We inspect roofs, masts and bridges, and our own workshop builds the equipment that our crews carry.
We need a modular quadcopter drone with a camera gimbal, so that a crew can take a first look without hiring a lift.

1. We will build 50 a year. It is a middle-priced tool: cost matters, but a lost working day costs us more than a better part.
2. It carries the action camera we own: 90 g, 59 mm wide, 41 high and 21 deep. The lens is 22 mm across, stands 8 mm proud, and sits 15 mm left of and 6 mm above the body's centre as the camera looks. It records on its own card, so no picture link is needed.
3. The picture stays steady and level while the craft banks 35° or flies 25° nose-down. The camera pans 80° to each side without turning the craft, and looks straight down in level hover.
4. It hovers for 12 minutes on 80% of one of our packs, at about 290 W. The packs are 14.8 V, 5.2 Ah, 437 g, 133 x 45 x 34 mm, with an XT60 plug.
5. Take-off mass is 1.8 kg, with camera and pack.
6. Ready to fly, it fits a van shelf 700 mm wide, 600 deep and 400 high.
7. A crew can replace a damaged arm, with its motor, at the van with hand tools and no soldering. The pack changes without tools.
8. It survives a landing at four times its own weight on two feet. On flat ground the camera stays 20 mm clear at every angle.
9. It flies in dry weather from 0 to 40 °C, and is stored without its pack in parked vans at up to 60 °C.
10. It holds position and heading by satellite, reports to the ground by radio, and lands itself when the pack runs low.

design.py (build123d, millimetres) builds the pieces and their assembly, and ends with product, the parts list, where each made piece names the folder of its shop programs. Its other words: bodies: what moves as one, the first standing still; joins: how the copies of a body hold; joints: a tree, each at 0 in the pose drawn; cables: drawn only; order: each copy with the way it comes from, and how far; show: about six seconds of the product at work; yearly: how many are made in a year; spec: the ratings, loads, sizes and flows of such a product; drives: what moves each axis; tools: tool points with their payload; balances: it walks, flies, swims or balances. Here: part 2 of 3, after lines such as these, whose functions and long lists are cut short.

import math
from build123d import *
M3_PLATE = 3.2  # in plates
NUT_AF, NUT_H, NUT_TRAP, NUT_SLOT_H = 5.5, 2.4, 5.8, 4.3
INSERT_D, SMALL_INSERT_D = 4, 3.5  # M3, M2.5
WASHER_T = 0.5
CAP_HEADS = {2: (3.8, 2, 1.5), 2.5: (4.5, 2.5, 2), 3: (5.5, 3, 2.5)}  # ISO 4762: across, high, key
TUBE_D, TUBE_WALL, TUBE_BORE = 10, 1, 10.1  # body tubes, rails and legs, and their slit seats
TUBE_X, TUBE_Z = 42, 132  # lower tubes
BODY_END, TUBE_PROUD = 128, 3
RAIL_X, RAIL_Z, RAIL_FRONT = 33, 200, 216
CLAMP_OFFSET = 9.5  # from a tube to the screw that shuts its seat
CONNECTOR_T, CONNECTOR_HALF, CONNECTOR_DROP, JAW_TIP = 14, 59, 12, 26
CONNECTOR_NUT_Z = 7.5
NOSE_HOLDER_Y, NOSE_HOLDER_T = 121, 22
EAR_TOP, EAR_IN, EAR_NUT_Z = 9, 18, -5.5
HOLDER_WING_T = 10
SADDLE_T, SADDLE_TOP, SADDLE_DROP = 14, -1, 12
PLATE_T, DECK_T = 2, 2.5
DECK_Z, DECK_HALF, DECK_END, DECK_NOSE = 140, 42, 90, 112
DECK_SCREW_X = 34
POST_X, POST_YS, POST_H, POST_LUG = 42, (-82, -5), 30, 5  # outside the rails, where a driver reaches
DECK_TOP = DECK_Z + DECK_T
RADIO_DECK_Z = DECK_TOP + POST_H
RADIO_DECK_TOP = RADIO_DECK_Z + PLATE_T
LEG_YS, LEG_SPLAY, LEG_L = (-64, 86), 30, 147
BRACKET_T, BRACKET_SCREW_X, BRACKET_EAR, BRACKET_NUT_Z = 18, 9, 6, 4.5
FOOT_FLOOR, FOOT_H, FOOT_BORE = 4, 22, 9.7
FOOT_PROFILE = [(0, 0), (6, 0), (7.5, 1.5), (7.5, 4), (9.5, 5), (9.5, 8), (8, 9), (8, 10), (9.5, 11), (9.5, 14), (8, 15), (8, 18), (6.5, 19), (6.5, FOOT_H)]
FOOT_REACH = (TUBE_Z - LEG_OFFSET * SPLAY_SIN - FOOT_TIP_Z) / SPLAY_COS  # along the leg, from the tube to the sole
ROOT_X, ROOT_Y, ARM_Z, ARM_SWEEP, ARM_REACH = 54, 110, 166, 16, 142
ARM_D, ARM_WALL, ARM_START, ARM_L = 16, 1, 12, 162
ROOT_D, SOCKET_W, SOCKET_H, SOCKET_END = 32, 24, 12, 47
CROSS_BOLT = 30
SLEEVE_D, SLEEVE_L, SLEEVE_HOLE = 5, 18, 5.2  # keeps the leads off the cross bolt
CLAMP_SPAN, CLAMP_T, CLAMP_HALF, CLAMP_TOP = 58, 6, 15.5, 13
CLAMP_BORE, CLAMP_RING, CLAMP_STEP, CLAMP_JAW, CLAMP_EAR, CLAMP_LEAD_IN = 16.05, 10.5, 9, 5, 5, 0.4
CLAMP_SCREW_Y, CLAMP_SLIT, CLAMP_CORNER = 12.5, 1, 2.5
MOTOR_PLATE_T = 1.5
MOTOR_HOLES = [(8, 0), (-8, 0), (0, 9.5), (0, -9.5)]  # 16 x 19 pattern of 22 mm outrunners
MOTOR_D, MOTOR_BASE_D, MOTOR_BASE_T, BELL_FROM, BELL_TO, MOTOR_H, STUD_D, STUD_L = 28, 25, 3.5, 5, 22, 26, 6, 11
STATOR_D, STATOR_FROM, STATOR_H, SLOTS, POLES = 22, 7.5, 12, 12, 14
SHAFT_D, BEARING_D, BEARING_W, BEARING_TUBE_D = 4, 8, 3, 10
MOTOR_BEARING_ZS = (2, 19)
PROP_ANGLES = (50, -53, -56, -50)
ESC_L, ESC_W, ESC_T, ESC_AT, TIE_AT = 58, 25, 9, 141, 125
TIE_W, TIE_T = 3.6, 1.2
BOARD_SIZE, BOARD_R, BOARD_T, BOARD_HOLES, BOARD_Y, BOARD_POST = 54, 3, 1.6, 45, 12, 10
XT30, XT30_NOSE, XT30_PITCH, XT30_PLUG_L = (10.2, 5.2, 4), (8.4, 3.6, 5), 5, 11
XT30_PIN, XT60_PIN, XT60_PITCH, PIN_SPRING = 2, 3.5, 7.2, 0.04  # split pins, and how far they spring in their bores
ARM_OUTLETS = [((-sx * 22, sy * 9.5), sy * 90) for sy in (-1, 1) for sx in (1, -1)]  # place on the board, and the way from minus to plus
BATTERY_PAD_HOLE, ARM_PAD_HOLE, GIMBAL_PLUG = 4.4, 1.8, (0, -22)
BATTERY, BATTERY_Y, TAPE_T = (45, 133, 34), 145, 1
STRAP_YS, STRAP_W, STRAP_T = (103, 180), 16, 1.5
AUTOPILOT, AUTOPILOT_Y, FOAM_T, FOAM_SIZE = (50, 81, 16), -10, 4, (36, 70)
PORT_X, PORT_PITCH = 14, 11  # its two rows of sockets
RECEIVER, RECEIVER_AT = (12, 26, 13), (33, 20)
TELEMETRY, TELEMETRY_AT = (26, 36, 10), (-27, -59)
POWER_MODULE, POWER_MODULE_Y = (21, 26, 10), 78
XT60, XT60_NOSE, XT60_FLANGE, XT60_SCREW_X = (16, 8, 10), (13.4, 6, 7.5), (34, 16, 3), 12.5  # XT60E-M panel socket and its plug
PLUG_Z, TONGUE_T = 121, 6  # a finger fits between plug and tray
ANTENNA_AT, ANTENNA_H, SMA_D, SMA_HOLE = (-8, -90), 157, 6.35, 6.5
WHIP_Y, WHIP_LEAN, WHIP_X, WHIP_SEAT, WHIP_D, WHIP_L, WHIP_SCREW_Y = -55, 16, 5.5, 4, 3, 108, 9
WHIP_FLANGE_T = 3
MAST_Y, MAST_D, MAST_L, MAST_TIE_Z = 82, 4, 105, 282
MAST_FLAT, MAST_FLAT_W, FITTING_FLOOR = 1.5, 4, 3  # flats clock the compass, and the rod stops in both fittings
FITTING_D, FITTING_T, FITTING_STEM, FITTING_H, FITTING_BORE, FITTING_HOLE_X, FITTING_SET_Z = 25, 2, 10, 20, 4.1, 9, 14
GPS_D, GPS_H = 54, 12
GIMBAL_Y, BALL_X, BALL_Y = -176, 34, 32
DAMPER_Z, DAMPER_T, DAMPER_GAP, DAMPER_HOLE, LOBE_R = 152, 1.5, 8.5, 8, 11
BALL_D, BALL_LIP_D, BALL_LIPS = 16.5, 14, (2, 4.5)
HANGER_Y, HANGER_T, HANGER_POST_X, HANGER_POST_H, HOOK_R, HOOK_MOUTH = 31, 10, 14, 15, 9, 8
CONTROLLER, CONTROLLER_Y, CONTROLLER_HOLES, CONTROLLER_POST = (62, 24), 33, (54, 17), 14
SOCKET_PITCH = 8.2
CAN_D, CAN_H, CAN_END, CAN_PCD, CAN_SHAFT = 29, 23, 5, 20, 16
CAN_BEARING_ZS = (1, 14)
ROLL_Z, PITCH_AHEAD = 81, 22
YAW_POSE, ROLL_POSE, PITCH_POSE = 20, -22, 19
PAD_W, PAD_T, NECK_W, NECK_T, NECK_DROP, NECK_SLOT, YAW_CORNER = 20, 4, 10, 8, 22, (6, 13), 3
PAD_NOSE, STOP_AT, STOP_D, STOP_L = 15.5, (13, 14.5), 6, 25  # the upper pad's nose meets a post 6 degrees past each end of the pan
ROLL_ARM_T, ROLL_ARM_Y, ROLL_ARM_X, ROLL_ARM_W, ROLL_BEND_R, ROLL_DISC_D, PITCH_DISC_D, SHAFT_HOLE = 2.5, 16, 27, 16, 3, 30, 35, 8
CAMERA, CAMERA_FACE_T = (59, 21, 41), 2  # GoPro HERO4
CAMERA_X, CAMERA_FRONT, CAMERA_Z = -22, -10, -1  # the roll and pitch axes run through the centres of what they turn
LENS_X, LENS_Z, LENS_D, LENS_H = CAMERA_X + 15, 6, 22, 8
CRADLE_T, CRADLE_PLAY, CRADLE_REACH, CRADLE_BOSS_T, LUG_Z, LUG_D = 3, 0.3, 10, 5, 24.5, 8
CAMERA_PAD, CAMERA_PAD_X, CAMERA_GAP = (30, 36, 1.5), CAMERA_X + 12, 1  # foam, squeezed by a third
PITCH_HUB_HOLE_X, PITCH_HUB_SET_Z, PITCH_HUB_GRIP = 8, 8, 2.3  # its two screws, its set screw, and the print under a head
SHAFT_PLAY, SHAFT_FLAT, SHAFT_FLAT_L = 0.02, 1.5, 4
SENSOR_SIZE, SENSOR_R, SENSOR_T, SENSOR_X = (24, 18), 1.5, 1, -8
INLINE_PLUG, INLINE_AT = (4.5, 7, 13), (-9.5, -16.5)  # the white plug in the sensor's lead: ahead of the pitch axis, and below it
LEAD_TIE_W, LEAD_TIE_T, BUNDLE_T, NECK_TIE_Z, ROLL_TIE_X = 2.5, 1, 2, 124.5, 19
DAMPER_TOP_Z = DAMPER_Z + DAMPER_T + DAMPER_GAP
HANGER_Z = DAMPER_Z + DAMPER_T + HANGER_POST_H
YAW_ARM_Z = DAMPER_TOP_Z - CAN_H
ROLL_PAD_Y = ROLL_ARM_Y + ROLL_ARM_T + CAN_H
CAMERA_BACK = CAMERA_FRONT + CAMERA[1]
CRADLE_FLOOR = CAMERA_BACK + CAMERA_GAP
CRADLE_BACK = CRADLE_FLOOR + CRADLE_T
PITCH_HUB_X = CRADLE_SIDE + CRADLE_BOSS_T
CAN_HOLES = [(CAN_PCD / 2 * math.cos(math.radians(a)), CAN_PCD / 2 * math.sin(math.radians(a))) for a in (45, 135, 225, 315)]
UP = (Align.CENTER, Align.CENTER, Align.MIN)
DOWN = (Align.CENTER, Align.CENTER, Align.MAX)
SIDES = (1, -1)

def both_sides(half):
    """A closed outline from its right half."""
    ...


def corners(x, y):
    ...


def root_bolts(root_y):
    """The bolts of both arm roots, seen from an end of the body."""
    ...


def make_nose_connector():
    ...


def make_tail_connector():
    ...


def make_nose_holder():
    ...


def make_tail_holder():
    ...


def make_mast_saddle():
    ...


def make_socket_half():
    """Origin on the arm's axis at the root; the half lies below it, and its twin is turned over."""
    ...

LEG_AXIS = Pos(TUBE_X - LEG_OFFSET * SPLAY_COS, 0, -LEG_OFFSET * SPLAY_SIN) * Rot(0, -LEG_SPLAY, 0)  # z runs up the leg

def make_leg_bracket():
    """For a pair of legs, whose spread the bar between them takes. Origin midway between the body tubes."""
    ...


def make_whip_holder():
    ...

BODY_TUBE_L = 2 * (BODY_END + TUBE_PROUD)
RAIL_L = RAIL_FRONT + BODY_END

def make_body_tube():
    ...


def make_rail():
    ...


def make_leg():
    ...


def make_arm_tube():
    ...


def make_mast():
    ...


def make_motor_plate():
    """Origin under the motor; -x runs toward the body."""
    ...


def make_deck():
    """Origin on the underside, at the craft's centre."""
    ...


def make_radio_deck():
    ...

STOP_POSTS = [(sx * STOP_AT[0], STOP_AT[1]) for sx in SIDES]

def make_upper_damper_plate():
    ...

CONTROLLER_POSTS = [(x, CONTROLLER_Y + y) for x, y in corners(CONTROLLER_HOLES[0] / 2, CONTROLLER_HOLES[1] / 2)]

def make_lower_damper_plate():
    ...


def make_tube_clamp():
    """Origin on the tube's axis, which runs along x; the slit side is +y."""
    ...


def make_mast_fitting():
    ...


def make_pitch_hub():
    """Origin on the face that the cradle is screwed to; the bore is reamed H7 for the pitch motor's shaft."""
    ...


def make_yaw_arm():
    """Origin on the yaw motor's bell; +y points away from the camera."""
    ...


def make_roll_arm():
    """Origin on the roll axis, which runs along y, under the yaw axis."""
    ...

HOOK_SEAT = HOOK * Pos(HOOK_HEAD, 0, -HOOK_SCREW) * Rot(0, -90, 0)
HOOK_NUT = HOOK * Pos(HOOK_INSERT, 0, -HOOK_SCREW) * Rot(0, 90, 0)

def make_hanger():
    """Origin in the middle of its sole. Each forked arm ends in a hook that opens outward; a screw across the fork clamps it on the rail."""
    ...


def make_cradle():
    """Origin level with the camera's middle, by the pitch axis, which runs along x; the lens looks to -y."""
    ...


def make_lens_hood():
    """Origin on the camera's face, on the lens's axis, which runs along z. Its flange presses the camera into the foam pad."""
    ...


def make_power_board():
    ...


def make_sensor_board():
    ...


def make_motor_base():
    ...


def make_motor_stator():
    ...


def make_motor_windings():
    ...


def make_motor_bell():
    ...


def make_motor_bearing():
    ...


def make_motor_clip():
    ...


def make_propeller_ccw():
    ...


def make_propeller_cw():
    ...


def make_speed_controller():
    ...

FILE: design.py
def make_gimbal_motor_base():
    with BuildPart() as base:
        Cylinder(CAN_D / 2, CAN_END, align=UP)
        chamfer(base.edges().group_by(Axis.Z)[0], 0.6)
        Cylinder(BEARING_TUBE_D / 2, CAN_BEARING_ZS[1] + BEARING_W, align=UP)
        Cylinder(BEARING_D / 2 - 0.7, CAN_H, align=UP, mode=Mode.SUBTRACT)
        Cylinder(BEARING_D / 2, CAN_BEARING_ZS[0] + BEARING_W, align=UP, mode=Mode.SUBTRACT)
        with Locations((0, 0, CAN_BEARING_ZS[1])):
            Cylinder(BEARING_D / 2, BEARING_W, align=UP, mode=Mode.SUBTRACT)
        with Locations(*CAN_HOLES):
            Cylinder(2 / 2, CAN_END, align=UP, mode=Mode.SUBTRACT)
    return base.part


def make_gimbal_motor_stator():
    with BuildPart() as stator:
        with BuildSketch(Plane.XY.offset(CAN_END + 1.5)):
            Circle(STATOR_D / 2 + 0.5)
            Circle(BEARING_TUBE_D / 2, mode=Mode.SUBTRACT)
            with PolarLocations(STATOR_D / 2 - 1, SLOTS):
                Rectangle(7, 0.9, mode=Mode.SUBTRACT)
        extrude(amount=CAN_H - 2 * CAN_END - 3)
    return stator.part


def gimbal_bell(shaft):
    """shaft: how far it stands out of the motor's base."""
    inner, roof, r = CAN_D / 2 - 1.1, CAN_H - CAN_END, (SHAFT_D - SHAFT_PLAY) / 2
    with BuildPart() as bell:
        with BuildSketch(Plane.XZ):
            Polygon((0, -shaft), (r - 0.4, -shaft), (r, 0.4 - shaft), (r, roof - 0.95), (2.7, roof - 0.95), (2.7, roof), (inner, roof), (inner, CAN_END + 0.4),
                    (CAN_D / 2, CAN_END + 0.4), (CAN_D / 2, CAN_H - 1), (CAN_D / 2 - 1, CAN_H), (0, CAN_H), align=None)
        revolve(axis=Axis.Z)
        with Locations((0, 0, CAN_END + 2)):
            with PolarLocations(STATOR_D / 2 + 0.8, POLES):
                Box(1.7, 4, CAN_H - 2 * CAN_END - 4, align=(Align.MIN, Align.CENTER, Align.MIN))  # magnets
        with Locations((0, -CAN_D / 2, roof + 1.5)):
            Cylinder(1.5, 3, rotation=(90, 0, 0), mode=Mode.SUBTRACT)  # the shaft's set screw
    return bell.part


def make_gimbal_motor_bell():
    plain = gimbal_bell(-0.3)
    with BuildPart() as bell:
        add(plain)
        with Locations((0, 0, CAN_H)):
            Cylinder(4, 0.6, align=DOWN, mode=Mode.SUBTRACT)
            with Locations(*CAN_HOLES):
                Cylinder(2 / 2, CAN_END, align=DOWN, mode=Mode.SUBTRACT)
    return bell.part


def make_pitch_motor_bell():
    plain = gimbal_bell(CAN_SHAFT)
    with BuildPart() as bell:
        add(plain)
        with BuildSketch(Plane.XY.offset(CAN_H)):  # seam of the end cap
            Circle(CAN_D / 2 - 2)
            Circle(CAN_D / 2 - 2.6, mode=Mode.SUBTRACT)
        extrude(amount=-0.4, mode=Mode.SUBTRACT)
        with Locations((SHAFT_FLAT, 0, PITCH_HUB_X + PITCH_HUB_SET_Z - ROLL_ARM_X - ROLL_ARM_T)):  # the set screw's seat, closed at both ends
            Box(SHAFT_D, SHAFT_D, SHAFT_FLAT_L, align=(Align.MIN, Align.CENTER, Align.CENTER), mode=Mode.SUBTRACT)
    return bell.part


# ================================================================ bought electronics and fittings
def case(size, corner, edge):
    with BuildPart() as box:
        with BuildSketch():
            RectangleRounded(size[0], size[1], corner)
        extrude(amount=size[2])
        if edge:
            chamfer(box.edges().group_by(Axis.Z)[-1], edge)
    return box.part


def make_battery():
    with BuildPart() as pack:
        Box(*BATTERY, align=UP)
        fillet(pack.edges(), 3)
    return pack.part


def make_battery_strap():
    high = DECK_T + TAPE_T + BATTERY[2]
    with BuildPart() as strap:  # origin under the deck
        with BuildSketch(Plane.XZ):
            with Locations((0, high / 2)):
                RectangleRounded(BATTERY[0] + 2 * STRAP_T, high + 2 * STRAP_T, STRAP_T)
                Rectangle(BATTERY[0], high, mode=Mode.SUBTRACT)
        extrude(amount=STRAP_W / 2, both=True)
    return strap.part


def make_autopilot():
    wide, long, high = AUTOPILOT
    with BuildPart() as pilot:
        add(case(AUTOPILOT, 6, 1.5))
        with Locations((0, 0, high)):
            with GridLocations(2 * PORT_X, PORT_PITCH, 2, 5):
                Box(11, 4, 3, align=DOWN, mode=Mode.SUBTRACT)  # keyed sockets
        with Locations((0, long / 2, high / 2 - 1)):
            Box(36, 6, 8, mode=Mode.SUBTRACT)  # servo rail
    return pilot.part


def make_gimbal_controller():
    with BuildPart() as board:  # origin on the face that carries its chips
        with BuildSketch():
            RectangleRounded(*CONTROLLER, 2)
            with GridLocations(*CONTROLLER_HOLES, 2, 2):
                Circle(M3_PLATE / 2, mode=Mode.SUBTRACT)
        extrude(amount=-BOARD_T)
        with Locations((0, 5)):
            Box(10, 10, 1.4, align=UP)  # processor
        with Locations((-14, -7), (0, -7), (14, -7)):
            Box(9.5, 4.5, 1.1, align=UP)  # a three-phase driver for each motor
        with Locations((17, 5), (-17, 5)):
            Cylinder(3.2, 7, align=UP)
    return board.part


def make_gimbal_sockets():
    with BuildPart() as sockets:
        Box(42, 6, 7, align=DOWN)
        with Locations((0, 0, -7)):
            with GridLocations(SOCKET_PITCH, 1, 5, 1):
                Box(6.6, 4, 2, mode=Mode.SUBTRACT)
    return sockets.part


def make_gps():
    with BuildPart() as puck:
        Cylinder(GPS_D / 2, GPS_H, align=UP)
        fillet(puck.edges().group_by(Axis.Z)[-1], 3)
        chamfer(puck.edges().group_by(Axis.Z)[0], 1)
        with BuildSketch(Plane.XY.offset(GPS_H / 3)):  # seam between dome and base
            Circle(GPS_D / 2 + 1)
            Circle(GPS_D / 2 - 0.5, mode=Mode.SUBTRACT)
        extrude(amount=0.5, mode=Mode.SUBTRACT)
    return puck.part


def make_antenna():
    with BuildPart() as rod:  # origin on its SMA socket's shoulder
        with BuildSketch(Plane.XZ) as half:
            Polygon((0, -9), (SMA_D / 2, -9), (SMA_D / 2, 0), (5, 0), (5, 16), (4.2, 16), (4.2, 18), (5.2, 18), (5.2, 88), (4.7, 88), (4.7, 89), (5.2, 89), (5.2, 92), (4, 106),
                    (3.8, ANTENNA_H), (0, ANTENNA_H), align=None)
            fillet(half.vertices().group_by(Axis.Y)[-1].sort_by(Axis.X)[-1], 3)
        revolve(axis=Axis.Z)
    return rod.part


def make_antenna_nut():
    with BuildPart() as nut:
        with BuildSketch():
            RegularPolygon(4, 6, major_radius=False)
            Circle(SMA_D / 2, mode=Mode.SUBTRACT)
        extrude(amount=2)
    return nut.part


def make_whip():
    with BuildPart() as whip:
        Cylinder(WHIP_D / 2, WHIP_L, align=UP)
        Cylinder(0.4, WHIP_L + 30, align=UP)  # the bare quarter wave
    return whip.part


def keyed(wide, high):
    """The section of an XT connector: two cut corners mark minus."""
    with BuildSketch() as face:
        Rectangle(wide, high)
        chamfer(face.vertices().group_by(Axis.X)[0], high / 4)
    return face.sketch


def make_battery_socket():
    body, mouth = keyed(*XT60[:2]), keyed(*XT60_NOSE[:2])
    with BuildPart() as socket:  # origin on the back of its flange
        with BuildSketch():
            RectangleRounded(*XT60_FLANGE[:2], 6)
            with GridLocations(2 * XT60_SCREW_X, 1, 2, 1):
                Circle(M3_PLATE / 2, mode=Mode.SUBTRACT)
        extrude(amount=XT60_FLANGE[2])
        extrude(body, amount=-XT60[2])
        extrude(Pos(0, 0, XT60_FLANGE[2]) * mouth, amount=-XT60_NOSE[2], mode=Mode.SUBTRACT)
        with Locations(*[(sx * XT60_PITCH / 2, 0, XT60_FLANGE[2] - 1) for sx in SIDES]):
            Cylinder((XT60_PIN + PIN_SPRING) / 2, XT60_NOSE[2], align=DOWN)
    return socket.part


def make_battery_plug():
    body, nose = keyed(*XT60[:2]), keyed(*XT60_NOSE[:2])
    with BuildPart() as plug:  # origin on its shoulder
        extrude(body, amount=XT60[2])
        extrude(nose, amount=-XT60_NOSE[2])
        with GridLocations(XT60_PITCH, 1, 2, 1):
            Cylinder(XT60_PIN / 2, XT60_NOSE[2], align=DOWN, mode=Mode.SUBTRACT)
        with Locations(*[(1, sy * XT60[1] / 2, XT60[2] / 2) for sy in SIDES]):
            Box(8, 1, 7, mode=Mode.SUBTRACT)  # finger grips
    return plug.part


def make_arm_socket():
    body, nose = keyed(*XT30[:2]), keyed(*XT30_NOSE[:2])
    with BuildPart() as socket:  # origin on the board
        extrude(body, amount=XT30[2])
        extrude(nose, amount=XT30[2] + XT30_NOSE[2])
        with GridLocations(XT30_PITCH, 1, 2, 1):
            Cylinder(ARM_PAD_HOLE / 2 - 0.1, BOARD_T + 1, align=DOWN)
        with Locations(*[(sx * XT30_PITCH / 2, 0, XT30[2]) for sx in SIDES]):
            Cylinder(XT30_PIN / 2, XT30_NOSE[2], align=UP, mode=Mode.SUBTRACT)
    return socket.part


def make_arm_plug():
    body, mouth = keyed(*XT30[:2]), keyed(*XT30_NOSE[:2])
    with BuildPart() as plug:  # origin at its mouth; it passes through an arm tube before the sleeve goes in
        extrude(body, amount=XT30_PLUG_L)
        extrude(mouth, amount=XT30_NOSE[2], mode=Mode.SUBTRACT)
        with Locations(*[(sx * XT30_PITCH / 2, 0, 1) for sx in SIDES]):
            Cylinder((XT30_PIN + PIN_SPRING) / 2, XT30_NOSE[2], align=UP)
    return plug.part


def make_inline_plug():
    with BuildPart() as plug:  # plug and socket as one; origin in the middle of the side that is stuck on
        Box(*INLINE_PLUG, align=(Align.MIN, Align.CENTER, Align.CENTER))
        chamfer(plug.edges().filter_by(Axis.X).group_by(Axis.Z)[0], 1.5)
        with Locations((INLINE_PLUG[0], 0, 2)):
            Box(0.8, INLINE_PLUG[1], 0.5, mode=Mode.SUBTRACT)  # seam between the halves
    return plug.part


def make_camera():
    wide, deep, high = CAMERA
    with BuildPart() as body:  # in the cradle's coordinates, like its face and display
        with BuildSketch(Plane.XZ.offset(-CAMERA_BACK)):
            with Locations((CAMERA_X, 0)):
                RectangleRounded(wide, high, 2)
        extrude(amount=deep - CAMERA_FACE_T)
        with Locations((CAMERA_X - 18, CAMERA_FRONT + deep / 2, high / 2)):
            Cylinder(5.5, 1.2, align=UP)  # shutter button
    return body.part


DISPLAY_AT, DISPLAY_SIZE = (CAMERA_X - 19.5, 7), (15, 19)


def make_camera_face():
    face = Plane.XZ.offset(-CAMERA_FRONT)
    with BuildPart() as plate:
        with BuildSketch(face):
            with Locations((CAMERA_X, 0)):
                RectangleRounded(CAMERA[0], CAMERA[2], 2)
        extrude(amount=-CAMERA_FACE_T)
        chamfer(plate.faces().sort_by(Axis.Y)[0].edges(), 0.6)
        with BuildSketch(face):
            with Locations(DISPLAY_AT):
                Rectangle(*DISPLAY_SIZE)
            with Locations((CAMERA_X - 18, -11)):
                Circle(6.5)  # groove round the mode button
                Circle(5.7, mode=Mode.SUBTRACT)
        extrude(amount=-1, mode=Mode.SUBTRACT)
        with BuildSketch(face):  # the button's dished middle
            with Locations((CAMERA_X - 18, -11)):
                Circle(3.5)
        extrude(amount=-0.3, mode=Mode.SUBTRACT)
    return plate.part


def make_camera_display():
    with BuildPart() as glass:
        with BuildSketch(Plane.XZ.offset(-CAMERA_FRONT - 1)):
            with Locations(DISPLAY_AT):
                Rectangle(*DISPLAY_SIZE)
        extrude(amount=0.7)
        with BuildSketch(Plane.XZ.offset(-CAMERA_FRONT - 0.3)):
            with Locations(DISPLAY_AT):
                with Locations((1.5, 0)):  # the screen in its bezel
                    Rectangle(DISPLAY_SIZE[0] - 5, DISPLAY_SIZE[1] - 4)
                with Locations((-5.5, 3.8), (-5.5, -3.8)):  # two status lights
                    SlotOverall(5.5, 1, rotation=90)
        extrude(amount=-0.2, mode=Mode.SUBTRACT)
    return glass.part


def make_camera_lens():
    with BuildPart() as lens:
        Cylinder(LENS_D / 2, LENS_H, align=UP)
        chamfer(lens.edges().group_by(Axis.Z)[-1], 1)
        with Locations((0, 0, LENS_H)):
            Cylinder(8, 2, align=DOWN, mode=Mode.SUBTRACT)
        with Locations((0, 0, LENS_H - 2)):
            Cone(7, 3, 1.5, align=UP)
    return lens.part


def make_damper_ball():
    gap, neck, lip = DAMPER_GAP / 2, DAMPER_HOLE / 2, BALL_LIP_D / 2
    plate = gap + DAMPER_T
    with BuildPart() as ball:  # origin midway between the plates
        with BuildSketch(Plane.XZ):
            with BuildLine():
                for way, high in zip(SIDES, BALL_LIPS):
                    end = plate + high
                    Polyline(*[(r, way * z) for r, z in ((6, gap), (neck, gap), (neck, plate), (lip - 1, plate))])
                    ThreePointArc((lip - 1, way * plate), (lip, way * (plate + end) / 2), (lip - 1, way * end))
                    Polyline(*[(r, way * z) for r, z in ((lip - 1, end), (2.5, end), (2.5, gap - 1.5), (5, gap - 1.5))])
                ThreePointArc((6, -gap), (BALL_D / 2, 0), (6, gap))
                ThreePointArc((5, 1.5 - gap), (BALL_D / 2 - 1.8, 0), (5, gap - 1.5))
            make_face()
        revolve(axis=Axis.Z)
    return ball.part


def make_foot():
    with BuildPart() as foot:
        with BuildSketch(Plane.XZ) as half:
            Polygon(*FOOT_PROFILE, (FOOT_BORE / 2, FOOT_H), (FOOT_BORE / 2, FOOT_FLOOR), (0, FOOT_FLOOR), align=None)
            fillet(half.vertices().group_by(Axis.X)[-1], 1.2)
        revolve(axis=Axis.Z)
    return foot.part


def make_esc_tie():
    low = -CLAMP_RING - ESC_T
    with BuildPart() as tie:  # origin on the arm's axis
        with BuildSketch(Plane.YZ):
            for grow, mode in ((TIE_T, Mode.ADD), (0, Mode.SUBTRACT)):
                lean = math.radians(19)  # where the strap leaves the tube
                r, w = ARM_D / 2 + grow, ESC_W / 2 + grow
                with BuildSketch(mode=mode) as loop:
                    Polygon(*both_sides([(w, low - grow), (w, -CLAMP_RING - 1.5), (r * math.cos(lean), r * math.sin(lean))]), align=None)
                    fillet(loop.vertices().group_by(Axis.Y)[0], 3 + grow)
                    Circle(r)
        extrude(amount=TIE_W / 2, both=True)
        with Locations((0, 3, low - TIE_T)):
            Box(6.2, 6.4, 3.4, align=DOWN)
    return tie.part


def make_mast_tie():
    with BuildPart() as tie:  # round the mast and the receiver's lead
        with BuildSketch():
            with Locations((1.5, 0)):
                SlotOverall(MAST_D + 5, MAST_D + 2)
                SlotOverall(MAST_D + 3, MAST_D, mode=Mode.SUBTRACT)
        extrude(amount=TIE_W / 2, both=True)
        with Locations((7.5, 0, 0)):
            Box(4, 5.5, 5.5)
    return tie.part


def lead_tie(wide, high):
    """Round a bar and the leads on its +x side. Origin in the middle of the bar's far side."""
    with BuildPart() as tie:
        with BuildSketch():
            with Locations(((wide + BUNDLE_T) / 2, 0)):
                RectangleRounded(wide + BUNDLE_T + 2 * LEAD_TIE_T, high + 2 * LEAD_TIE_T, LEAD_TIE_T)
                Rectangle(wide + BUNDLE_T, high, mode=Mode.SUBTRACT)
        extrude(amount=LEAD_TIE_W / 2, both=True)
        with Locations((-LEAD_TIE_T, 0, 0)):
            Box(2.8, 4.5, 4.2, align=(Align.MAX, Align.CENTER, Align.CENTER))
    return tie.part


# ================================================================ standard fasteners
def cap_screw(d, length):
    across, high, key = CAP_HEADS[d]
    with BuildPart() as screw:
        Cylinder(across / 2, high, align=UP)
        Cylinder(d / 2, length, align=DOWN)
        chamfer(screw.edges().group_by(Axis.Z)[-1] + screw.edges().group_by(Axis.Z)[0], d / 10)
        with BuildSketch(Plane.XY.offset(high)):
            RegularPolygon(key / 2, 6, major_radius=False)
        extrude(amount=-0.55 * high, mode=Mode.SUBTRACT)
    return screw.part


def pan_screw(length):
    with BuildPart() as screw:  # ISO 7045 M3
        Cylinder(2.8, 2.4, align=UP)
        fillet(screw.edges().group_by(Axis.Z)[-1], 1.3)
        Cylinder(3 / 2, length, align=DOWN)
        chamfer(screw.edges().group_by(Axis.Z)[0], 0.35)
        with Locations((0, 0, 2.4)):
            Box(2.8, 0.7, 1.3, align=DOWN, mode=Mode.SUBTRACT)
            Box(0.7, 2.8, 1.3, align=DOWN, mode=Mode.SUBTRACT)
    return screw.part


def set_screw(length):
    with BuildPart() as screw:  # ISO 4026 M3
        Cylinder(3 / 2, length, align=DOWN)
        chamfer(screw.edges().group_by(Axis.Z)[0], 0.35)
        with BuildSketch():
            RegularPolygon(0.75, 6, major_radius=False)
        extrude(amount=-1.5, mode=Mode.SUBTRACT)
    return screw.part


def hexagon(height, collar=0, stud=0):
    """An M3 lock nut or standoff."""
    with BuildPart() as nut:
        with BuildSketch():
            RegularPolygon(NUT_AF / 2, 6, major_radius=False, rotation=30)
        extrude(amount=height)
        if collar:
            with Locations((0, 0, height)):
                Cone(2.6, 2.2, collar, align=UP)
        Cylinder(3 / 2, 7 if stud else height + collar, align=UP, mode=Mode.SUBTRACT)
        if stud:
            with Locations((0, 0, height)):
                Cylinder(3 / 2, stud, align=UP)
    return nut.part


def ring(outside, bore, height, align):
    with BuildPart() as part:
        Cylinder(outside / 2, height, align=align)
        Cylinder(bore / 2, height, align=align, mode=Mode.SUBTRACT)
    return part.part


# ================================================================ places
FLIP, HALF_FLAT, BOTH_WAYS = Rot(180, 0, 0), Rot(0, 0, 30), (Pos(), Rot(0, 0, 180))
ARM_NAMES = ("front left", "front right", "rear left", "rear right")
ARM_SIDES = [(sx, sy) for sy in (-1, 1) for sx in SIDES]
ARMS = [Pos(sx * ROOT_X, sy * ROOT_Y, ARM_Z) * Rot(0, 0, 90 - sx * (90 - sy * ARM_SWEEP)) for sx, sy in ARM_SIDES]
SPINS = (-1, 1, 1, -1)  # 1: anticlockwise from above
MOTOR_PLATES = [arm * Pos(ARM_REACH, 0, CLAMP_TOP) for arm in ARMS]
MOTORS = [plate * Pos(0, 0, MOTOR_PLATE_T) for plate in MOTOR_PLATES]
PROPS = [Pos(motor.position) * Pos(0, 0, MOTOR_H) * Rot(0, 0, angle) for motor, angle in zip(MOTORS, PROP_ANGLES)]
CLAMPS = [arm * Pos(ARM_REACH + end * CLAMP_SPAN / 2, 0, 0) * Rot(0, 0, 90 + 90 * sx) for arm, (sx, sy) in zip(ARMS, ARM_SIDES) for end in (-1, 1)]
MOTOR_SCREWS = [plate * Pos(*at) * FLIP for plate in MOTOR_PLATES for at in MOTOR_HOLES]

NOSE, TAIL = Pos(0, -BODY_END, TUBE_Z), Pos(0, BODY_END, TUBE_Z) * Rot(0, 0, 180)
NOSE_HOLDER, TAIL_HOLDER = Pos(0, -NOSE_HOLDER_Y, RAIL_Z), Pos(0, BODY_END, RAIL_Z) * Rot(0, 0, 180)
SADDLE = Pos(0, MAST_Y - SADDLE_T / 2, RAIL_Z)
JAWS = [end * Pos(sx * (TUBE_X - CLAMP_OFFSET), CONNECTOR_T / 2, 0) for end in (NOSE, TAIL) for sx in SIDES]
EARS = [end * Pos(sx * (RAIL_X - CLAMP_OFFSET), t / 2, 0) for end, t in ((NOSE_HOLDER, NOSE_HOLDER_T), (TAIL_HOLDER, CONNECTOR_T), (SADDLE, SADDLE_T)) for sx in SIDES]
ROOTS = [Pos((end * Pos(*at)).position.X, (end * Pos(*at)).position.Y, ARM_Z) for end in (NOSE, TAIL) for at in root_bolts(BODY_END - ROOT_Y)]
BARE_ROOTS, COVERED_ROOTS = ROOTS[2:4], ROOTS[:2] + ROOTS[4:]
CROSS_BOLTS = [arm * Pos(CROSS_BOLT, 0, 0) for arm in ARMS]
BRACKETS = [Pos(0, y, TUBE_Z) for y in LEG_YS]
BRACKET_SIDES = [bracket * turn for bracket in BRACKETS for turn in BOTH_WAYS]
BRACKET_SCREWS = [side * Pos(TUBE_X + BRACKET_SCREW_X, 0, 0) for side in BRACKET_SIDES]
FEET = [side * LEG_AXIS * Pos(0, 0, -FOOT_REACH) for side in BRACKET_SIDES]
DECK_SCREWS = [side * Pos(DECK_SCREW_X, 0, DECK_Z - TUBE_Z) for side in BRACKET_SIDES]
POSTS = [Pos(sx * POST_X, y, DECK_TOP) for y in POST_YS for sx in SIDES]
POWER_BOARD = Pos(0, BOARD_Y, DECK_Z - BOARD_POST) * Rot(0, 180, 0)
BOARD_POSTS = [Pos(x, BOARD_Y + y, DECK_Z - BOARD_POST) for x, y in corners(BOARD_HOLES / 2, BOARD_HOLES / 2)]
ARM_SOCKETS = [POWER_BOARD * Pos(*at, BOARD_T) * Rot(0, 0, turn) for at, turn in ARM_OUTLETS]
BATTERY_SOCKET = Pos(0, BODY_END, PLUG_Z) * Rot(-90, 0, 0)
SOCKET_SCREWS = [BATTERY_SOCKET * Pos(sx * XT60_SCREW_X, 0, 0) for sx in SIDES]
WHIPS = [Pos(sx * WHIP_X, WHIP_Y, RADIO_DECK_TOP + WHIP_SEAT) * Rot(0, sx * WHIP_LEAN, 0) for sx in SIDES]
WHIP_SCREWS = [Pos(0, WHIP_Y + sy * WHIP_SCREW_Y, RADIO_DECK_Z) for sy in SIDES]
MAST = Pos(0, MAST_Y, RAIL_Z + SADDLE_TOP)
FITTINGS = [MAST, MAST * Pos(0, 0, MAST_L + 2 * FITTING_FLOOR) * Rot(0, 180, 0)]
MAST_SCREWS = [Pos(sx * FITTING_HOLE_X, MAST_Y, RAIL_Z) for sx in SIDES]
GPS_Z = FITTINGS[1].position.Z + TAPE_T

GIMBAL = Pos(0, GIMBAL_Y, 0)
YAW = GIMBAL * Rot(0, 0, YAW_POSE)
ROLL = YAW * Pos(0, 0, ROLL_Z) * Rot(0, ROLL_POSE, 0)
PITCH = ROLL * Pos(0, -PITCH_AHEAD, 0) * Rot(PITCH_POSE, 0, 0)
BED = PITCH * Pos(0, 0, CAMERA_Z)
PITCH_HUB = PITCH * Pos(PITCH_HUB_X, 0, 0) * Rot(0, 90, 0)
INLINE = PITCH * Pos(PITCH_HUB_X, *INLINE_AT)
PITCH_MOTOR = Pos(ROLL_ARM_X + ROLL_ARM_T, 0, 0) * Rot(0, 90, 0)
CAN_BASES = [GIMBAL * Pos(0, 0, DAMPER_TOP_Z) * FLIP, YAW * Pos(0, ROLL_PAD_Y, ROLL_Z) * Rot(90, 0, 0), ROLL * Pos(0, -PITCH_AHEAD, 0) * PITCH_MOTOR]
CAN_BELLS = [YAW * Pos(0, 0, DAMPER_TOP_Z) * FLIP, ROLL * Pos(0, ROLL_PAD_Y, 0) * Rot(90, 0, 0), PITCH * PITCH_MOTOR]
LONG_CAN_SEATS = [CAN_BELLS[0] * Pos(0, 0, CAN_H + PAD_T), CAN_BASES[1] * Pos(0, 0, -PAD_T) * FLIP]
SHORT_CAN_SEATS = [CAN_BASES[0] * Pos(0, 0, -DAMPER_T) * FLIP, CAN_BELLS[1] * Pos(0, 0, CAN_H + ROLL_ARM_T), CAN_BASES[2] * Pos(0, 0, -ROLL_ARM_T) * FLIP]
HANGERS = [GIMBAL * Pos(0, sy * HANGER_Y, HANGER_Z) for sy in (-1, 1)]
HOOK_SCREWS, HOOK_INSERTS = ([hanger * turn * at for hanger in HANGERS for turn in BOTH_WAYS] for at in (HOOK_SEAT, HOOK_NUT))
YAW_STOPS = [GIMBAL * Pos(*at, DAMPER_TOP_Z) for at in STOP_POSTS]
HANGER_POSTS = [GIMBAL * Pos(x, y, DAMPER_Z) for x, y in corners(HANGER_POST_X, HANGER_Y)]
CONTROLLER_Z = DAMPER_Z - CONTROLLER_POST
CONTROLLER_FEET = [GIMBAL * Pos(x, y, CONTROLLER_Z) for x, y in CONTROLLER_POSTS]
SOCKETS = GIMBAL * Pos(0, CONTROLLER_Y + 2, CONTROLLER_Z - BOARD_T)
LENS = BED * Pos(LENS_X, CAMERA_FRONT, LENS_Z) * Rot(90, 0, 0)
LUGS = [BED * Pos(LENS_X, 0, sz * LUG_Z) * Rot(-90, 0, 0) for sz in SIDES]
SENSOR_TAPE = BED * Pos(SENSOR_X, CRADLE_BACK, 0) * Rot(-90, 0, 0)


def copies(piece, places):
    return [place * piece for place in places]


def shifted(places, *step):
    return [place * Pos(*step) for place in places]


def turned_over(places, height):
    return [place * Pos(0, 0, height) * FLIP for place in places]


if __name__ == "__main__":
    lock_nut, washer = hexagon(NUT_H, collar=1.6), ring(7, 3.2, WASHER_T, UP)
    short_insert, long_insert, plate_screw = ring(INSERT_D, 3, 4, DOWN), ring(INSERT_D, 3, 6, DOWN), pan_screw(6)
    bearing = make_motor_bearing()
    assembly = Compound(children=[
        *copies(make_body_tube(), [Pos(sx * TUBE_X, BODY_TUBE_L / 2, TUBE_Z) * Rot(90, 0, 0) for sx in SIDES]),  # Body tube
        NOSE * make_nose_connector(),  # Nose connector-1
        TAIL * make_tail_connector(),  # Tail connector-1
        *copies(washer, turned_over(JAWS, -CONNECTOR_DROP)),  # Frame washer
        *copies(cap_screw(3, 25), turned_over(JAWS, -CONNECTOR_DROP - WASHER_T)),  # Connector screw
        *[at * HALF_FLAT * lock_nut for at in shifted(JAWS, 0, 0, CONNECTOR_NUT_Z)],  # Connector nut
        *copies(long_insert, shifted(ROOTS, 0, 0, -SOCKET_H)),  # Root insert
        *copies(make_leg_bracket(), BRACKETS),  # Leg bracket
        *copies(washer, turned_over(BRACKET_SCREWS, -BRACKET_EAR)),  # Frame washer
        *copies(cap_screw(3, 16), turned_over(BRACKET_SCREWS, -BRACKET_EAR - WASHER_T)),  # Bracket screw
        *copies(lock_nut, shifted(BRACKET_SCREWS, 0, 0, BRACKET_NUT_Z)),  # Bracket nut
        *copies(short_insert, DECK_SCREWS),  # Deck insert
        *copies(make_leg(), shifted(FEET, 0, 0, FOOT_FLOOR)),  # Leg
        *copies(make_foot(), FEET),  # Foot
        Pos(0, 0, DECK_Z) * make_deck(),  # Deck-1
        *copies(plate_screw, shifted(DECK_SCREWS, 0, 0, DECK_T)),  # Deck screw
        *copies(hexagon(BOARD_POST), BOARD_POSTS),  # Board post
        POWER_BOARD * make_power_board(),  # Power board-1
        *copies(make_arm_socket(), ARM_SOCKETS),  # Arm socket
        *copies(make_arm_plug(), shifted(ARM_SOCKETS, 0, 0, XT30[2])),  # Arm plug
        *copies(plate_screw, shifted(BOARD_POSTS, 0, 0, BOARD_POST + DECK_T) + turned_over(BOARD_POSTS, -BOARD_T)),  # Board screw
        Pos(0, POWER_MODULE_Y, DECK_Z) * FLIP * case(POWER_MODULE, 3, 2),  # Power module-1
        Pos(0, AUTOPILOT_Y, DECK_TOP) * case((*FOAM_SIZE, FOAM_T), 3, 0),  # Autopilot foam-1
        Pos(0, AUTOPILOT_Y, DECK_TOP + FOAM_T) * make_autopilot(),  # Flight controller-1
        Pos(*RECEIVER_AT, DECK_TOP) * case(RECEIVER, 1, 0.6),  # Radio receiver-1
        *copies(hexagon(POST_H), POSTS),  # Deck post
        Pos(0, 0, RADIO_DECK_Z) * make_radio_deck(),  # Radio deck-1
        *copies(plate_screw, turned_over(POSTS, -DECK_T) + shifted(POSTS, 0, 0, POST_H + PLATE_T)),  # Post screw
        Pos(*TELEMETRY_AT, RADIO_DECK_TOP) * case(TELEMETRY, 2, 1),  # Telemetry radio-1
        Pos(*ANTENNA_AT, RADIO_DECK_TOP) * make_antenna(),  # Antenna-1
        Pos(*ANTENNA_AT, RADIO_DECK_Z) * FLIP * make_antenna_nut(),  # Antenna nut-1
        Pos(0, WHIP_Y, RADIO_DECK_TOP) * make_whip_holder(),  # Whip holder-1
        *copies(cap_screw(3, 10), shifted(WHIP_SCREWS, 0, 0, PLATE_T + WHIP_FLANGE_T)),  # Whip screw
        *copies(lock_nut, turned_over(WHIP_SCREWS, 0)),  # Whip nut
        *copies(make_whip(), WHIPS),  # Whip antenna
        Pos(0, BATTERY_Y, DECK_TOP) * case((BATTERY[0] - 4, BATTERY[1] - 14, TAPE_T), 3, 0),  # Battery pad-1
        Pos(0, BATTERY_Y, DECK_TOP + TAPE_T) * make_battery(),  # Battery-1
        *copies(make_battery_strap(), [Pos(0, y, DECK_Z) for y in STRAP_YS]),  # Battery strap
        BATTERY_SOCKET * make_battery_socket(),  # Battery socket-1
        *copies(short_insert, turned_over(SOCKET_SCREWS, -TONGUE_T)),  # Tongue insert
        *copies(cap_screw(3, 10), shifted(SOCKET_SCREWS, 0, 0, XT60_FLANGE[2])),  # Tongue screw
        BATTERY_SOCKET * Pos(0, 0, XT60_FLANGE[2]) * make_battery_plug(),  # Battery plug-1

        *copies(make_socket_half(), [arm * turn for arm in ARMS for turn in (Pos(), FLIP)]),  # Socket half
        *copies(make_arm_tube(), shifted(ARMS, ARM_START, 0, 0)),  # Arm tube
        *copies(ring(SLEEVE_D, M3_PLATE, SLEEVE_L, UP), shifted(CROSS_BOLTS, 0, 0, -SLEEVE_L / 2)),  # Bolt sleeve
        *copies(washer, shifted(CROSS_BOLTS + BARE_ROOTS, 0, 0, SOCKET_H) + turned_over(CROSS_BOLTS, -SOCKET_H)),  # Socket washer
        *copies(cap_screw(3, 30), shifted(CROSS_BOLTS + BARE_ROOTS, 0, 0, SOCKET_H + WASHER_T)),  # Socket bolt
        *copies(lock_nut, turned_over(CROSS_BOLTS, -SOCKET_H - WASHER_T)),  # Socket nut
        *copies(washer, shifted(COVERED_ROOTS, 0, 0, SOCKET_H + HOLDER_WING_T)),  # Root washer
        *copies(cap_screw(3, 40), shifted(COVERED_ROOTS, 0, 0, SOCKET_H + HOLDER_WING_T + WASHER_T)),  # Root bolt
        *copies(make_tube_clamp(), CLAMPS),  # Tube clamp
        *copies(make_motor_plate(), MOTOR_PLATES),  # Motor plate
        *copies(cap_screw(2.5, 20), shifted(CLAMPS, 0, CLAMP_SCREW_Y, CLAMP_TOP + MOTOR_PLATE_T)),  # Clamp screw
        *copies(cap_screw(2.5, 6), shifted(CLAMPS, 0, -CLAMP_SCREW_Y, CLAMP_TOP + MOTOR_PLATE_T)),  # Plate screw
        *copies(make_motor_base(), MOTORS),  # Motor base
        *copies(make_motor_stator(), MOTORS),  # Motor stator
        *copies(make_motor_windings(), MOTORS),  # Motor windings
        *copies(bearing, [motor * Pos(0, 0, z) for motor in MOTORS for z in MOTOR_BEARING_ZS]),  # Motor bearing
        *copies(make_motor_bell(), MOTORS),  # Motor bell
        *copies(make_motor_clip(), MOTORS),  # Motor clip
        *copies(washer, MOTOR_SCREWS),  # Motor washer
        *copies(pan_screw(5), shifted(MOTOR_SCREWS, 0, 0, WASHER_T)),  # Motor screw

        *copies(make_propeller_cw(), [at for at, spin in zip(PROPS, SPINS) if spin < 0]),  # Propeller CW
        *copies(make_propeller_ccw(), [at for at, spin in zip(PROPS, SPINS) if spin > 0]),  # Propeller CCW
        *copies(make_speed_controller(), shifted(ARMS, ESC_AT, 0, -CLAMP_RING)),  # Speed controller
        *copies(make_esc_tie(), shifted(ARMS, TIE_AT, 0, 0)),  # Cable tie

        *copies(make_rail(), [Pos(sx * RAIL_X, BODY_END, RAIL_Z) * Rot(90, 0, 0) for sx in SIDES]),  # Rail
        NOSE_HOLDER * make_nose_holder(),  # Nose holder-1
        TAIL_HOLDER * make_tail_holder(),  # Tail holder-1
        SADDLE * make_mast_saddle(),  # Mast saddle-1
        *copies(washer, shifted(EARS, 0, 0, EAR_TOP)),  # Rail washer
        *copies(cap_screw(3, 20), shifted(EARS, 0, 0, EAR_TOP + WASHER_T)),  # Rail screw
        *copies(lock_nut, turned_over(EARS + MAST_SCREWS, EAR_NUT_Z)),  # Rail nut
        *copies(make_mast_fitting(), FITTINGS),  # Mast fitting
        *copies(cap_screw(3, 12), shifted(MAST_SCREWS, 0, 0, SADDLE_TOP + FITTING_T)),  # Mast screw
        MAST * Pos(0, 0, FITTING_FLOOR) * make_mast(),  # Mast-1
        *copies(set_screw(3), [at * Pos(0, MAST_FLAT + 3, FITTING_SET_Z) * Rot(-90, 0, 0) for at in FITTINGS]),  # Mast set screw
        Pos(0, MAST_Y, MAST_TIE_Z) * make_mast_tie(),  # Mast tie-1
        Pos(0, MAST_Y, GPS_Z - TAPE_T) * case((FITTING_D, FITTING_D, TAPE_T), FITTING_D / 2 - 1, 0),  # GPS tape-1
        Pos(0, MAST_Y, GPS_Z) * make_gps(),  # GPS receiver-1

        *copies(make_hanger(), HANGERS),  # Hanger
        *copies(ring(SMALL_INSERT_D, 2.5, 4, DOWN), HOOK_INSERTS),  # Hook insert
        *copies(cap_screw(2.5, 10), HOOK_SCREWS),  # Hook screw
        *copies(long_insert, turned_over(HANGER_POSTS, HANGER_Z - DAMPER_Z)),  # Hanger insert
        *copies(hexagon(HANGER_POST_H, stud=6), shifted(HANGER_POSTS, 0, 0, DAMPER_T)),  # Hanger post
        *copies(plate_screw, turned_over(HANGER_POSTS, 0)),  # Hanger screw
        GIMBAL * Pos(0, 0, DAMPER_Z) * make_lower_damper_plate(),  # Lower damper plate-1
        GIMBAL * Pos(0, 0, DAMPER_TOP_Z) * make_upper_damper_plate(),  # Upper damper plate-1
        *copies(ring(STOP_D, 3, STOP_L, UP), shifted(YAW_STOPS, 0, 0, -STOP_L)),  # Yaw stop
        *copies(plate_screw, shifted(YAW_STOPS, 0, 0, DAMPER_T)),  # Stop screw
        *copies(make_damper_ball(), [GIMBAL * Pos(x, y, DAMPER_TOP_Z - DAMPER_GAP / 2) for x, y in corners(BALL_X, BALL_Y)]),  # Damper ball
        *copies(hexagon(CONTROLLER_POST), CONTROLLER_FEET),  # Controller post
        GIMBAL * Pos(0, CONTROLLER_Y, CONTROLLER_Z) * make_gimbal_controller(),  # Gimbal controller-1
        SOCKETS * make_gimbal_sockets(),  # Gimbal sockets-1
        *copies(pan_screw(8), shifted(CONTROLLER_FEET, 0, 0, CONTROLLER_POST + DAMPER_T) + turned_over(CONTROLLER_FEET, -BOARD_T)),  # Controller screw
        *copies(make_gimbal_motor_base(), CAN_BASES),  # Gimbal motor base
        *copies(make_gimbal_motor_stator(), CAN_BASES),  # Gimbal motor stator
        *copies(bearing, [base * Pos(0, 0, z) for base in CAN_BASES for z in CAN_BEARING_ZS]),  # Gimbal motor bearing
        *copies(make_gimbal_motor_bell(), CAN_BELLS[:2]),  # Gimbal motor bell
        CAN_BELLS[2] * make_pitch_motor_bell(),  # Pitch motor bell-1
        *copies(cap_screw(2, 8), [seat * Pos(*at) for seat in LONG_CAN_SEATS for at in CAN_HOLES]),  # Yaw arm screw
        *copies(cap_screw(2, 6), [seat * Pos(*at) for seat in SHORT_CAN_SEATS for at in CAN_HOLES]),  # Gimbal screw
        YAW * Pos(0, 0, YAW_ARM_Z) * make_yaw_arm(),  # Yaw arm-1
        YAW * Pos(-NECK_W / 2, 0, NECK_TIE_Z) * lead_tie(NECK_W, NECK_T),  # Yaw arm tie-1
        ROLL * make_roll_arm(),  # Roll arm-1
        ROLL * Pos(ROLL_TIE_X, ROLL_ARM_Y + ROLL_ARM_T, 0) * Rot(0, 90, 0) * Rot(0, 0, -90) * lead_tie(ROLL_ARM_T, ROLL_ARM_W),  # Roll arm tie-1
        BED * make_cradle(),  # Cradle-1
        PITCH_HUB * make_pitch_hub(),  # Pitch hub-1
        *copies(cap_screw(2.5, 6), [PITCH_HUB * Pos(sx * PITCH_HUB_HOLE_X, 0, -PITCH_HUB_GRIP) * FLIP for sx in SIDES]),  # Hub screw
        PITCH_HUB * Pos(SHAFT_FLAT + 3, 0, PITCH_HUB_SET_Z) * Rot(0, 90, 0) * set_screw(3),  # Cradle set screw-1
        INLINE * make_inline_plug(),  # Inline plug-1
        SENSOR_TAPE * case((*SENSOR_SIZE, TAPE_T), SENSOR_R, 0),  # Sensor tape-1
        SENSOR_TAPE * Pos(0, 0, TAPE_T) * make_sensor_board(),  # Sensor board-1
        BED * Pos(CAMERA_PAD_X, CRADLE_FLOOR, 0) * Rot(90, 0, 0) * case(CAMERA_PAD, 2, 0),  # Camera pad-1
        BED * make_camera(),  # Camera-1
        BED * make_camera_face(),  # Camera face-1
        BED * make_camera_display(),  # Camera display-1
        LENS * make_camera_lens(),  # Camera lens-1
        LENS * make_lens_hood(),  # Lens hood-1
        *copies(short_insert, shifted(LUGS, 0, 0, CAMERA_FRONT)),  # Hood insert
        *copies(cap_screw(3, 30), shifted(LUGS, 0, 0, CRADLE_BACK)),  # Hood screw
    ])


# ================================================================ product
def named(piece, *numbers):
    return [f"{piece}-{n}" for n in numbers]


def run(piece, first, count):
    return named(piece, *range(first, first + count))


def of_arm(piece, arm, each=1):
    return run(piece, arm * each + 1, each)


def point(place, *local):
    return list((place * Pos(*local)).position)


def toward(place, *local):
    return list((place * Pos(*local)).position - place.position)


def put(names, way=None, travel=40):
    step = {"put": [names] if isinstance(names, str) else names}
    return {**step, "from": list(way), "travel": travel} if way else step


def thread(male, d, pitch, start, end):
    return {"male": male, "d": d, "pitch": pitch, "from": list(start), "to": list(end)}


def printed(folder, colour):
    return {"folder": folder, "material": "PETG", "finish": f"{colour} plastic"}


def carbon(d, wall, length, colour, kind="tube"):
    grams = round(math.pi * (d - wall) * wall * length * 1.55e-3, 1)
    return unit(f"roll-wrapped 3K carbon fibre {kind}, {d} x {d - 2 * wall}, cut to {length}", "carbon fibre", f"{colour} plastic", grams)


def laminate(folder, colour="#17181a"):
    return {"folder": folder, "material": "phenolic laminate", "finish": f"{colour} plastic"}


def unit(name, material, finish, grams, **more):
    return {"bought": name, "material": material, "finish": finish, "grams": grams, **more}


def standoff(length, material, finish, grams):
    ends = [thread(False, 3, 0.5, (0, 0, z), (0, 0, length / 2)) for z in (0, length)]
    return unit(f"hexagon standoff M3 x {length}, female-female, 5.5 across flats, {material}", material, finish, grams, threads=ends)


def black(name):
    return {"bought": name, "finish": "blackened steel"}


GREY, WHITE, BLACK, CAN_BLACK, AMBER = "#8492ae", "#f2f2ee", "#151517", "#1b1b1f paint", "#e6b31a plastic"
OUTRUNNER = "brushless outrunner motor 2212, 920 KV, 16.8 V, 15 A, shaft M6 handed to its turning"
TORQUE_MOTOR = "brushless gimbal motor 2208, 90 KV, 12 V, 12 ohm"
ACTION_CAMERA = "action camera GoPro HERO4, with its own cell"
GIMBAL_BOARD = "three-axis brushless gimbal controller 12 V, 3 x 1.5 A, with frame IMU"
CAN_THREADS = [[thread(False, 2, 0.4, (x, y, start), (x, y, end)) for x, y in CAN_HOLES] for start, end in ((0, CAN_END), (CAN_H, CAN_H - CAN_END))]
# The two clockwise rotors have left-hand studs and hubs, so that all four tighten in flight; one hand is listed
HUB_THREAD = [thread(False, STUD_D, 1, (0, 0, 0), (0, 0, STUD_L + 2))]

pieces = {
    "Nose connector": printed("nose_connector", GREY),
    "Tail connector": printed("tail_connector", GREY),
    "Nose holder": printed("nose_holder", GREY),
    "Tail holder": printed("tail_holder", BLACK),
    "Mast saddle": printed("mast_saddle", BLACK),
    "Socket half": printed("socket_half", WHITE),
    "Leg bracket": printed("leg_bracket", BLACK),
    "Whip holder": printed("whip_holder", BLACK),
    "Hanger": printed("hanger", BLACK),
    "Cradle": printed("cradle", BLACK),
    "Lens hood": printed("lens_hood", BLACK),
    "Mast": {"folder": "mast", "material": "aluminium 7075-T6", "finish": "#17181a anodised aluminium"},
    "Motor plate": {"folder": "motor_plate", "material": "aluminium 6061-T6", "finish": "#17181a anodised aluminium"},
    "Deck": laminate("deck"),
    "Radio deck": laminate("radio_deck"),
    "Upper damper plate": laminate("upper_damper_plate", "#303134"),
    "Lower damper plate": laminate("lower_damper_plate", "#303134"),
    "Tube clamp": {"folder": "tube_clamp", "material": "aluminium 6061-T6", "finish": "#0c8fd0 anodised aluminium",
                   "threads": [thread(False, 2.5, 0.45, (0, CLAMP_SCREW_Y, 0), (0, CLAMP_SCREW_Y, -CLAMP_JAW)), thread(False, 2.5, 0.45, (0, -CLAMP_SCREW_Y, CLAMP_TOP), (0, -CLAMP_SCREW_Y, CLAMP_TOP - CLAMP_EAR))]},
    "Mast fitting": {"folder": "mast_fitting", "material": "aluminium 6061-T6", "finish": "aluminium"},
    "Pitch hub": {"folder": "pitch_hub", "material": "aluminium 6061-T6", "finish": "#1d1d21 anodised aluminium"},
    "Yaw arm": {"folder": "yaw_arm", "material": "aluminium 6061-T6", "finish": "#1d1d21 anodised aluminium"},
    "Roll arm": {"folder": "roll_arm", "material": "aluminium 5052-H32", "finish": "#5a5d63 anodised aluminium"},
    "Power board": {"folder": "power_board", "material": "FR4", "finish": "black plastic"},
    "Sensor board": {"folder": "sensor_board", "material": "FR4", "finish": "#4a1d66 plastic"},

    "Body tube": carbon(TUBE_D, TUBE_WALL, BODY_TUBE_L, "#3a3d42"),
    "Rail": carbon(TUBE_D, TUBE_WALL, RAIL_L, "#143fae"),
    "Arm tube": carbon(ARM_D, ARM_WALL, ARM_L, "#17181a", "multirotor arm tube with a root hole"),
    "Leg": carbon(TUBE_D, TUBE_WALL, LEG_L, "#242529"),
    "Motor base": unit(OUTRUNNER, "aluminium", "aluminium", 5.5, threads=[thread(False, 3, 0.5, (x, y, 0), (x, y, MOTOR_BASE_T)) for x, y in MOTOR_HOLES]),
    "Motor stator": unit(OUTRUNNER, "silicon steel", "steel", 14),
    "Motor windings": unit(OUTRUNNER, "copper", "copper", 9),
    "Motor bearing": unit(OUTRUNNER, "steel", "steel", 0.6),
    "Motor bell": unit(OUTRUNNER, "aluminium and steel", "aluminium", 23, threads=[thread(True, STUD_D, 1, (0, 0, MOTOR_H), (0, 0, MOTOR_H + STUD_L))]),
    "Motor clip": unit(OUTRUNNER, "steel", "blackened steel", 0.1),
    "Propeller CW": unit("propeller 9450 (9.4 x 5 inch), clockwise, self-tightening M6 left-hand hub", "PA6-GF30", f"{WHITE} plastic", 12, threads=HUB_THREAD),
    "Propeller CCW": unit("propeller 9450 (9.4 x 5 inch), anticlockwise, self-tightening M6 right-hand hub", "PA6-GF30", f"{WHITE} plastic", 12, threads=HUB_THREAD),
    "Speed controller": unit("brushless speed controller (ESC) 30 A, 2 to 4 cells, sleeved", "FR4", "#232326 plastic", 26),
    "Gimbal motor base": unit(TORQUE_MOTOR, "aluminium", CAN_BLACK, 8, threads=CAN_THREADS[0]),
    "Gimbal motor stator": unit(TORQUE_MOTOR, "copper on silicon steel", "copper", 14),
    "Gimbal motor bearing": unit(TORQUE_MOTOR, "steel", "steel", 0.6),
    "Gimbal motor bell": unit(TORQUE_MOTOR, "aluminium and steel", CAN_BLACK, 16, threads=CAN_THREADS[1]),
    "Pitch motor bell": unit(TORQUE_MOTOR, "aluminium and steel", CAN_BLACK, 17),
    "Gimbal controller": unit(GIMBAL_BOARD, "FR4", "#5c1414 plastic", 9),
    "Gimbal sockets": unit(GIMBAL_BOARD, "PA6", f"{WHITE} plastic", 2),
    "Camera": unit(ACTION_CAMERA, "PC", "#2b2c2f plastic", 72),
    "Camera face": unit(ACTION_CAMERA, "PC", "#bdb9b4 paint", 6),
    "Camera display": unit(ACTION_CAMERA, "PC", "#56625c plastic", 1),
    "Camera lens": unit(ACTION_CAMERA, "PC", "#0a0a0c plastic", 9),
    "Battery": unit("lithium polymer battery pack 4S, 14.8 V, 5.2 Ah, 35 C, with balance lead", "lithium polymer", "#1d1d22 plastic", 437),
    "Battery plug": unit("XT60 plug, female, 60 A", "PA6", AMBER, 3.5),
    "Battery socket": unit("XT60E-M panel socket, 60 A", "PA6", AMBER, 5),
    "Arm socket": unit("XT30UPB-F board socket, 15 A, 30 A at peak", "PA6", AMBER, 1),
    "Arm plug": unit("XT30U-M plug, 15 A, 30 A at peak", "PA6", AMBER, 1),
    "Inline plug": unit("wire-to-wire plug and socket, 4 ways, 1.25 pitch, 1 A", "PA6", f"{WHITE} plastic", 0.4),
    "Battery pad": unit("self-adhesive non-slip battery pad, 1 thick", "silicone", "black rubber", 5),
    "Battery strap": unit("hook-and-loop battery strap 16 x 250", "fabric", "black fabric", 4, flexible=True),
    "Power module": unit("power module, current sensor 90 A with regulator 5.3 V 2.25 A", "FR4", "#232326 plastic", 17),
    "Flight controller": unit("flight controller 5 V, with IMU, barometer and log card (Pixhawk pattern)", "ABS", "#2a2b2e plastic", 38),
    "Autopilot foam": unit("self-adhesive damping foam, 4 thick", "foam", "#8b8b8f foam", 2),
    "Radio receiver": unit("radio control receiver 2.4 GHz, 5 V, two antennas", "ABS", "#66729a plastic", 6),
    "Telemetry radio": unit("telemetry radio 915 MHz, 5 V, 100 mW", "ABS", "black plastic", 12),
    "GPS receiver": unit("GPS receiver with compass, 5 V, 54 across", "ABS", "#1a181d plastic", 28),
    **{name: unit("double-sided foam tape, 1 thick", "foam", "black foam", 0.2) for name in ("GPS tape", "Sensor tape")},
    "Antenna": unit("rod antenna 915 MHz on an SMA bulkhead socket", "TPE", "black plastic", 16, threads=[thread(True, SMA_D, 0.7, (0, 0, 0), (0, 0, -9))]),
    "Antenna nut": unit("SMA panel nut 1/4-36", "brass", "brass", 0.4, threads=[thread(False, SMA_D, 0.7, (0, 0, 0), (0, 0, 2))]),
    "Whip antenna": unit("coaxial whip antenna 2.4 GHz in a guide tube", "PA6", "black plastic", 1.2),
    "Damper ball": unit("gimbal damper ball, 200 g grade, for 8 mm holes", "silicone", "#3f8fe0 rubber", 2),
    "Camera pad": unit("self-adhesive foam pad, 1.5 thick", "foam", "black foam", 0.3),
    "Foot": unit("ribbed landing foot for 10 mm tube", "rubber EPDM", "#2c2b30 rubber", 3.5),
    "Cable tie": unit("cable tie 3.6 x 140, nylon, 180 N", "pa66", "black plastic", 0.7, flexible=True),
    **{name: unit("cable tie 2.5 x 100, nylon, 80 N", "pa66", "black plastic", 0.2, flexible=True) for name in ("Yaw arm tie", "Roll arm tie")},
    "Mast tie": unit("cable tie 3.6 x 140, nylon, 180 N", "pa66", "#c42430 plastic", 0.3, flexible=True),

    "Board post": standoff(BOARD_POST, "aluminium", "aluminium", 0.5),
    "Deck post": standoff(POST_H, "aluminium", "aluminium", 1.6),
    "Controller post": standoff(CONTROLLER_POST, "nylon", f"{WHITE} plastic", 0.3),
    "Yaw stop": unit(f"aluminium round spacer M3 x {STOP_L}, threaded, outside {STOP_D}", "aluminium", "#1d1d21 anodised aluminium", 1.5, threads=[thread(False, 3, 0.5, (0, 0, 0), (0, 0, STOP_L))]),
    "Bolt sleeve": unit(f"round spacer M3 x {SLEEVE_L}, bore {M3_PLATE}, outside {SLEEVE_D}, nylon", "PA6", f"{WHITE} plastic", 0.2),
    "Hanger post": unit(f"male-female hexagon standoff M3 x {HANGER_POST_H} + 6, 5.5 across flats, aluminium", "aluminium", "aluminium", 1,
                        threads=[thread(False, 3, 0.5, (0, 0, 0), (0, 0, 7)), thread(True, 3, 0.5, (0, 0, HANGER_POST_H), (0, 0, HANGER_POST_H + 6))]),
    **{name: {"bought": "ISO7045 M3x6"} for name in ("Deck screw", "Board screw", "Post screw", "Hanger screw", "Stop screw")},
    "Motor screw": {"bought": "ISO7045 M3x5"},  # a longer one would reach the windings
    "Controller screw": {"bought": "ISO7045 M3x8"},
    **{name: {"bought": "ISO10511 M3"} for name in ("Connector nut", "Bracket nut", "Rail nut", "Whip nut", "Socket nut")},
    **{name: {"bought": "INSERT M3x4"} for name in ("Deck insert", "Tongue insert", "Hood insert")},
    **{name: {"bought": "INSERT M3x6"} for name in ("Root insert", "Hanger insert")},
    "Hook insert": {"bought": "INSERT M2.5x4"},
    **{name: {"bought": "ISO7089 M3"} for name in ("Motor washer", "Frame washer", "Socket washer", "Root washer", "Rail washer")},
    "Connector screw": {"bought": "ISO4762 M3x25"},
    "Socket bolt": {"bought": "ISO4762 M3x30"},
    "Bracket screw": black("ISO4762 M3x16"),
    "Tongue screw": black("ISO4762 M3x10"),
    "Whip screw": black("ISO4762 M3x10"),
    "Mast screw": black("ISO4762 M3x12"),
    "Root bolt": black("ISO4762 M3x40"),
    "Rail screw": black("ISO4762 M3x20"),
    "Hood screw": black("ISO4762 M3x30"),
    "Clamp screw": black("ISO4762 M2.5x20"),
    "Plate screw": black("ISO4762 M2.5x6"),
    "Hub screw": black("ISO4762 M2.5x6"),
    "Hook screw": black("ISO4762 M2.5x10"),
    "Yaw arm screw": {"bought": "ISO4762 M2x8"},
    "Gimbal screw": {"bought": "ISO4762 M2x6"},
    "Mast set screw": black("ISO4026 M3x3"),
    "Cradle set screw": black("ISO4026 M3x3"),
}

PROPELLERS = ["Propeller CW-1", "Propeller CCW-1", "Propeller CCW-2", "Propeller CW-2"]
ROTORS = [f"{name} rotor" for name in ARM_NAMES]
CAMERA_PARTS = ["Camera-1", "Camera face-1", "Camera display-1", "Camera lens-1"]


def can(n):
    """The fixed parts of a gimbal motor: 1 yaw, 2 roll, 3 pitch."""
    return [f"Gimbal motor base-{n}", f"Gimbal motor stator-{n}", *run("Gimbal motor bearing", 2 * n - 1, 2)]


bodies = {
    "frame": ["Deck-1"],
    **{rotor: [f"Motor bell-{k + 1}", f"Motor clip-{k + 1}", PROPELLERS[k]] for k, rotor in enumerate(ROTORS)},
    "yaw link": ["Gimbal motor bell-1", "Yaw arm-1", "Yaw arm tie-1", *run("Yaw arm screw", 1, 8), *can(2)],
    "roll link": ["Gimbal motor bell-2", "Roll arm-1", "Roll arm tie-1", *run("Gimbal screw", 5, 8), *can(3)],
    "camera": ["Pitch motor bell-1", "Pitch hub-1", "Cradle set screw-1", *run("Hub screw", 1, 2), "Cradle-1", "Sensor tape-1", "Sensor board-1", "Inline plug-1", "Camera pad-1",
               *CAMERA_PARTS, "Lens hood-1", *run("Hood insert", 1, 2), *run("Hood screw", 1, 2)],
}
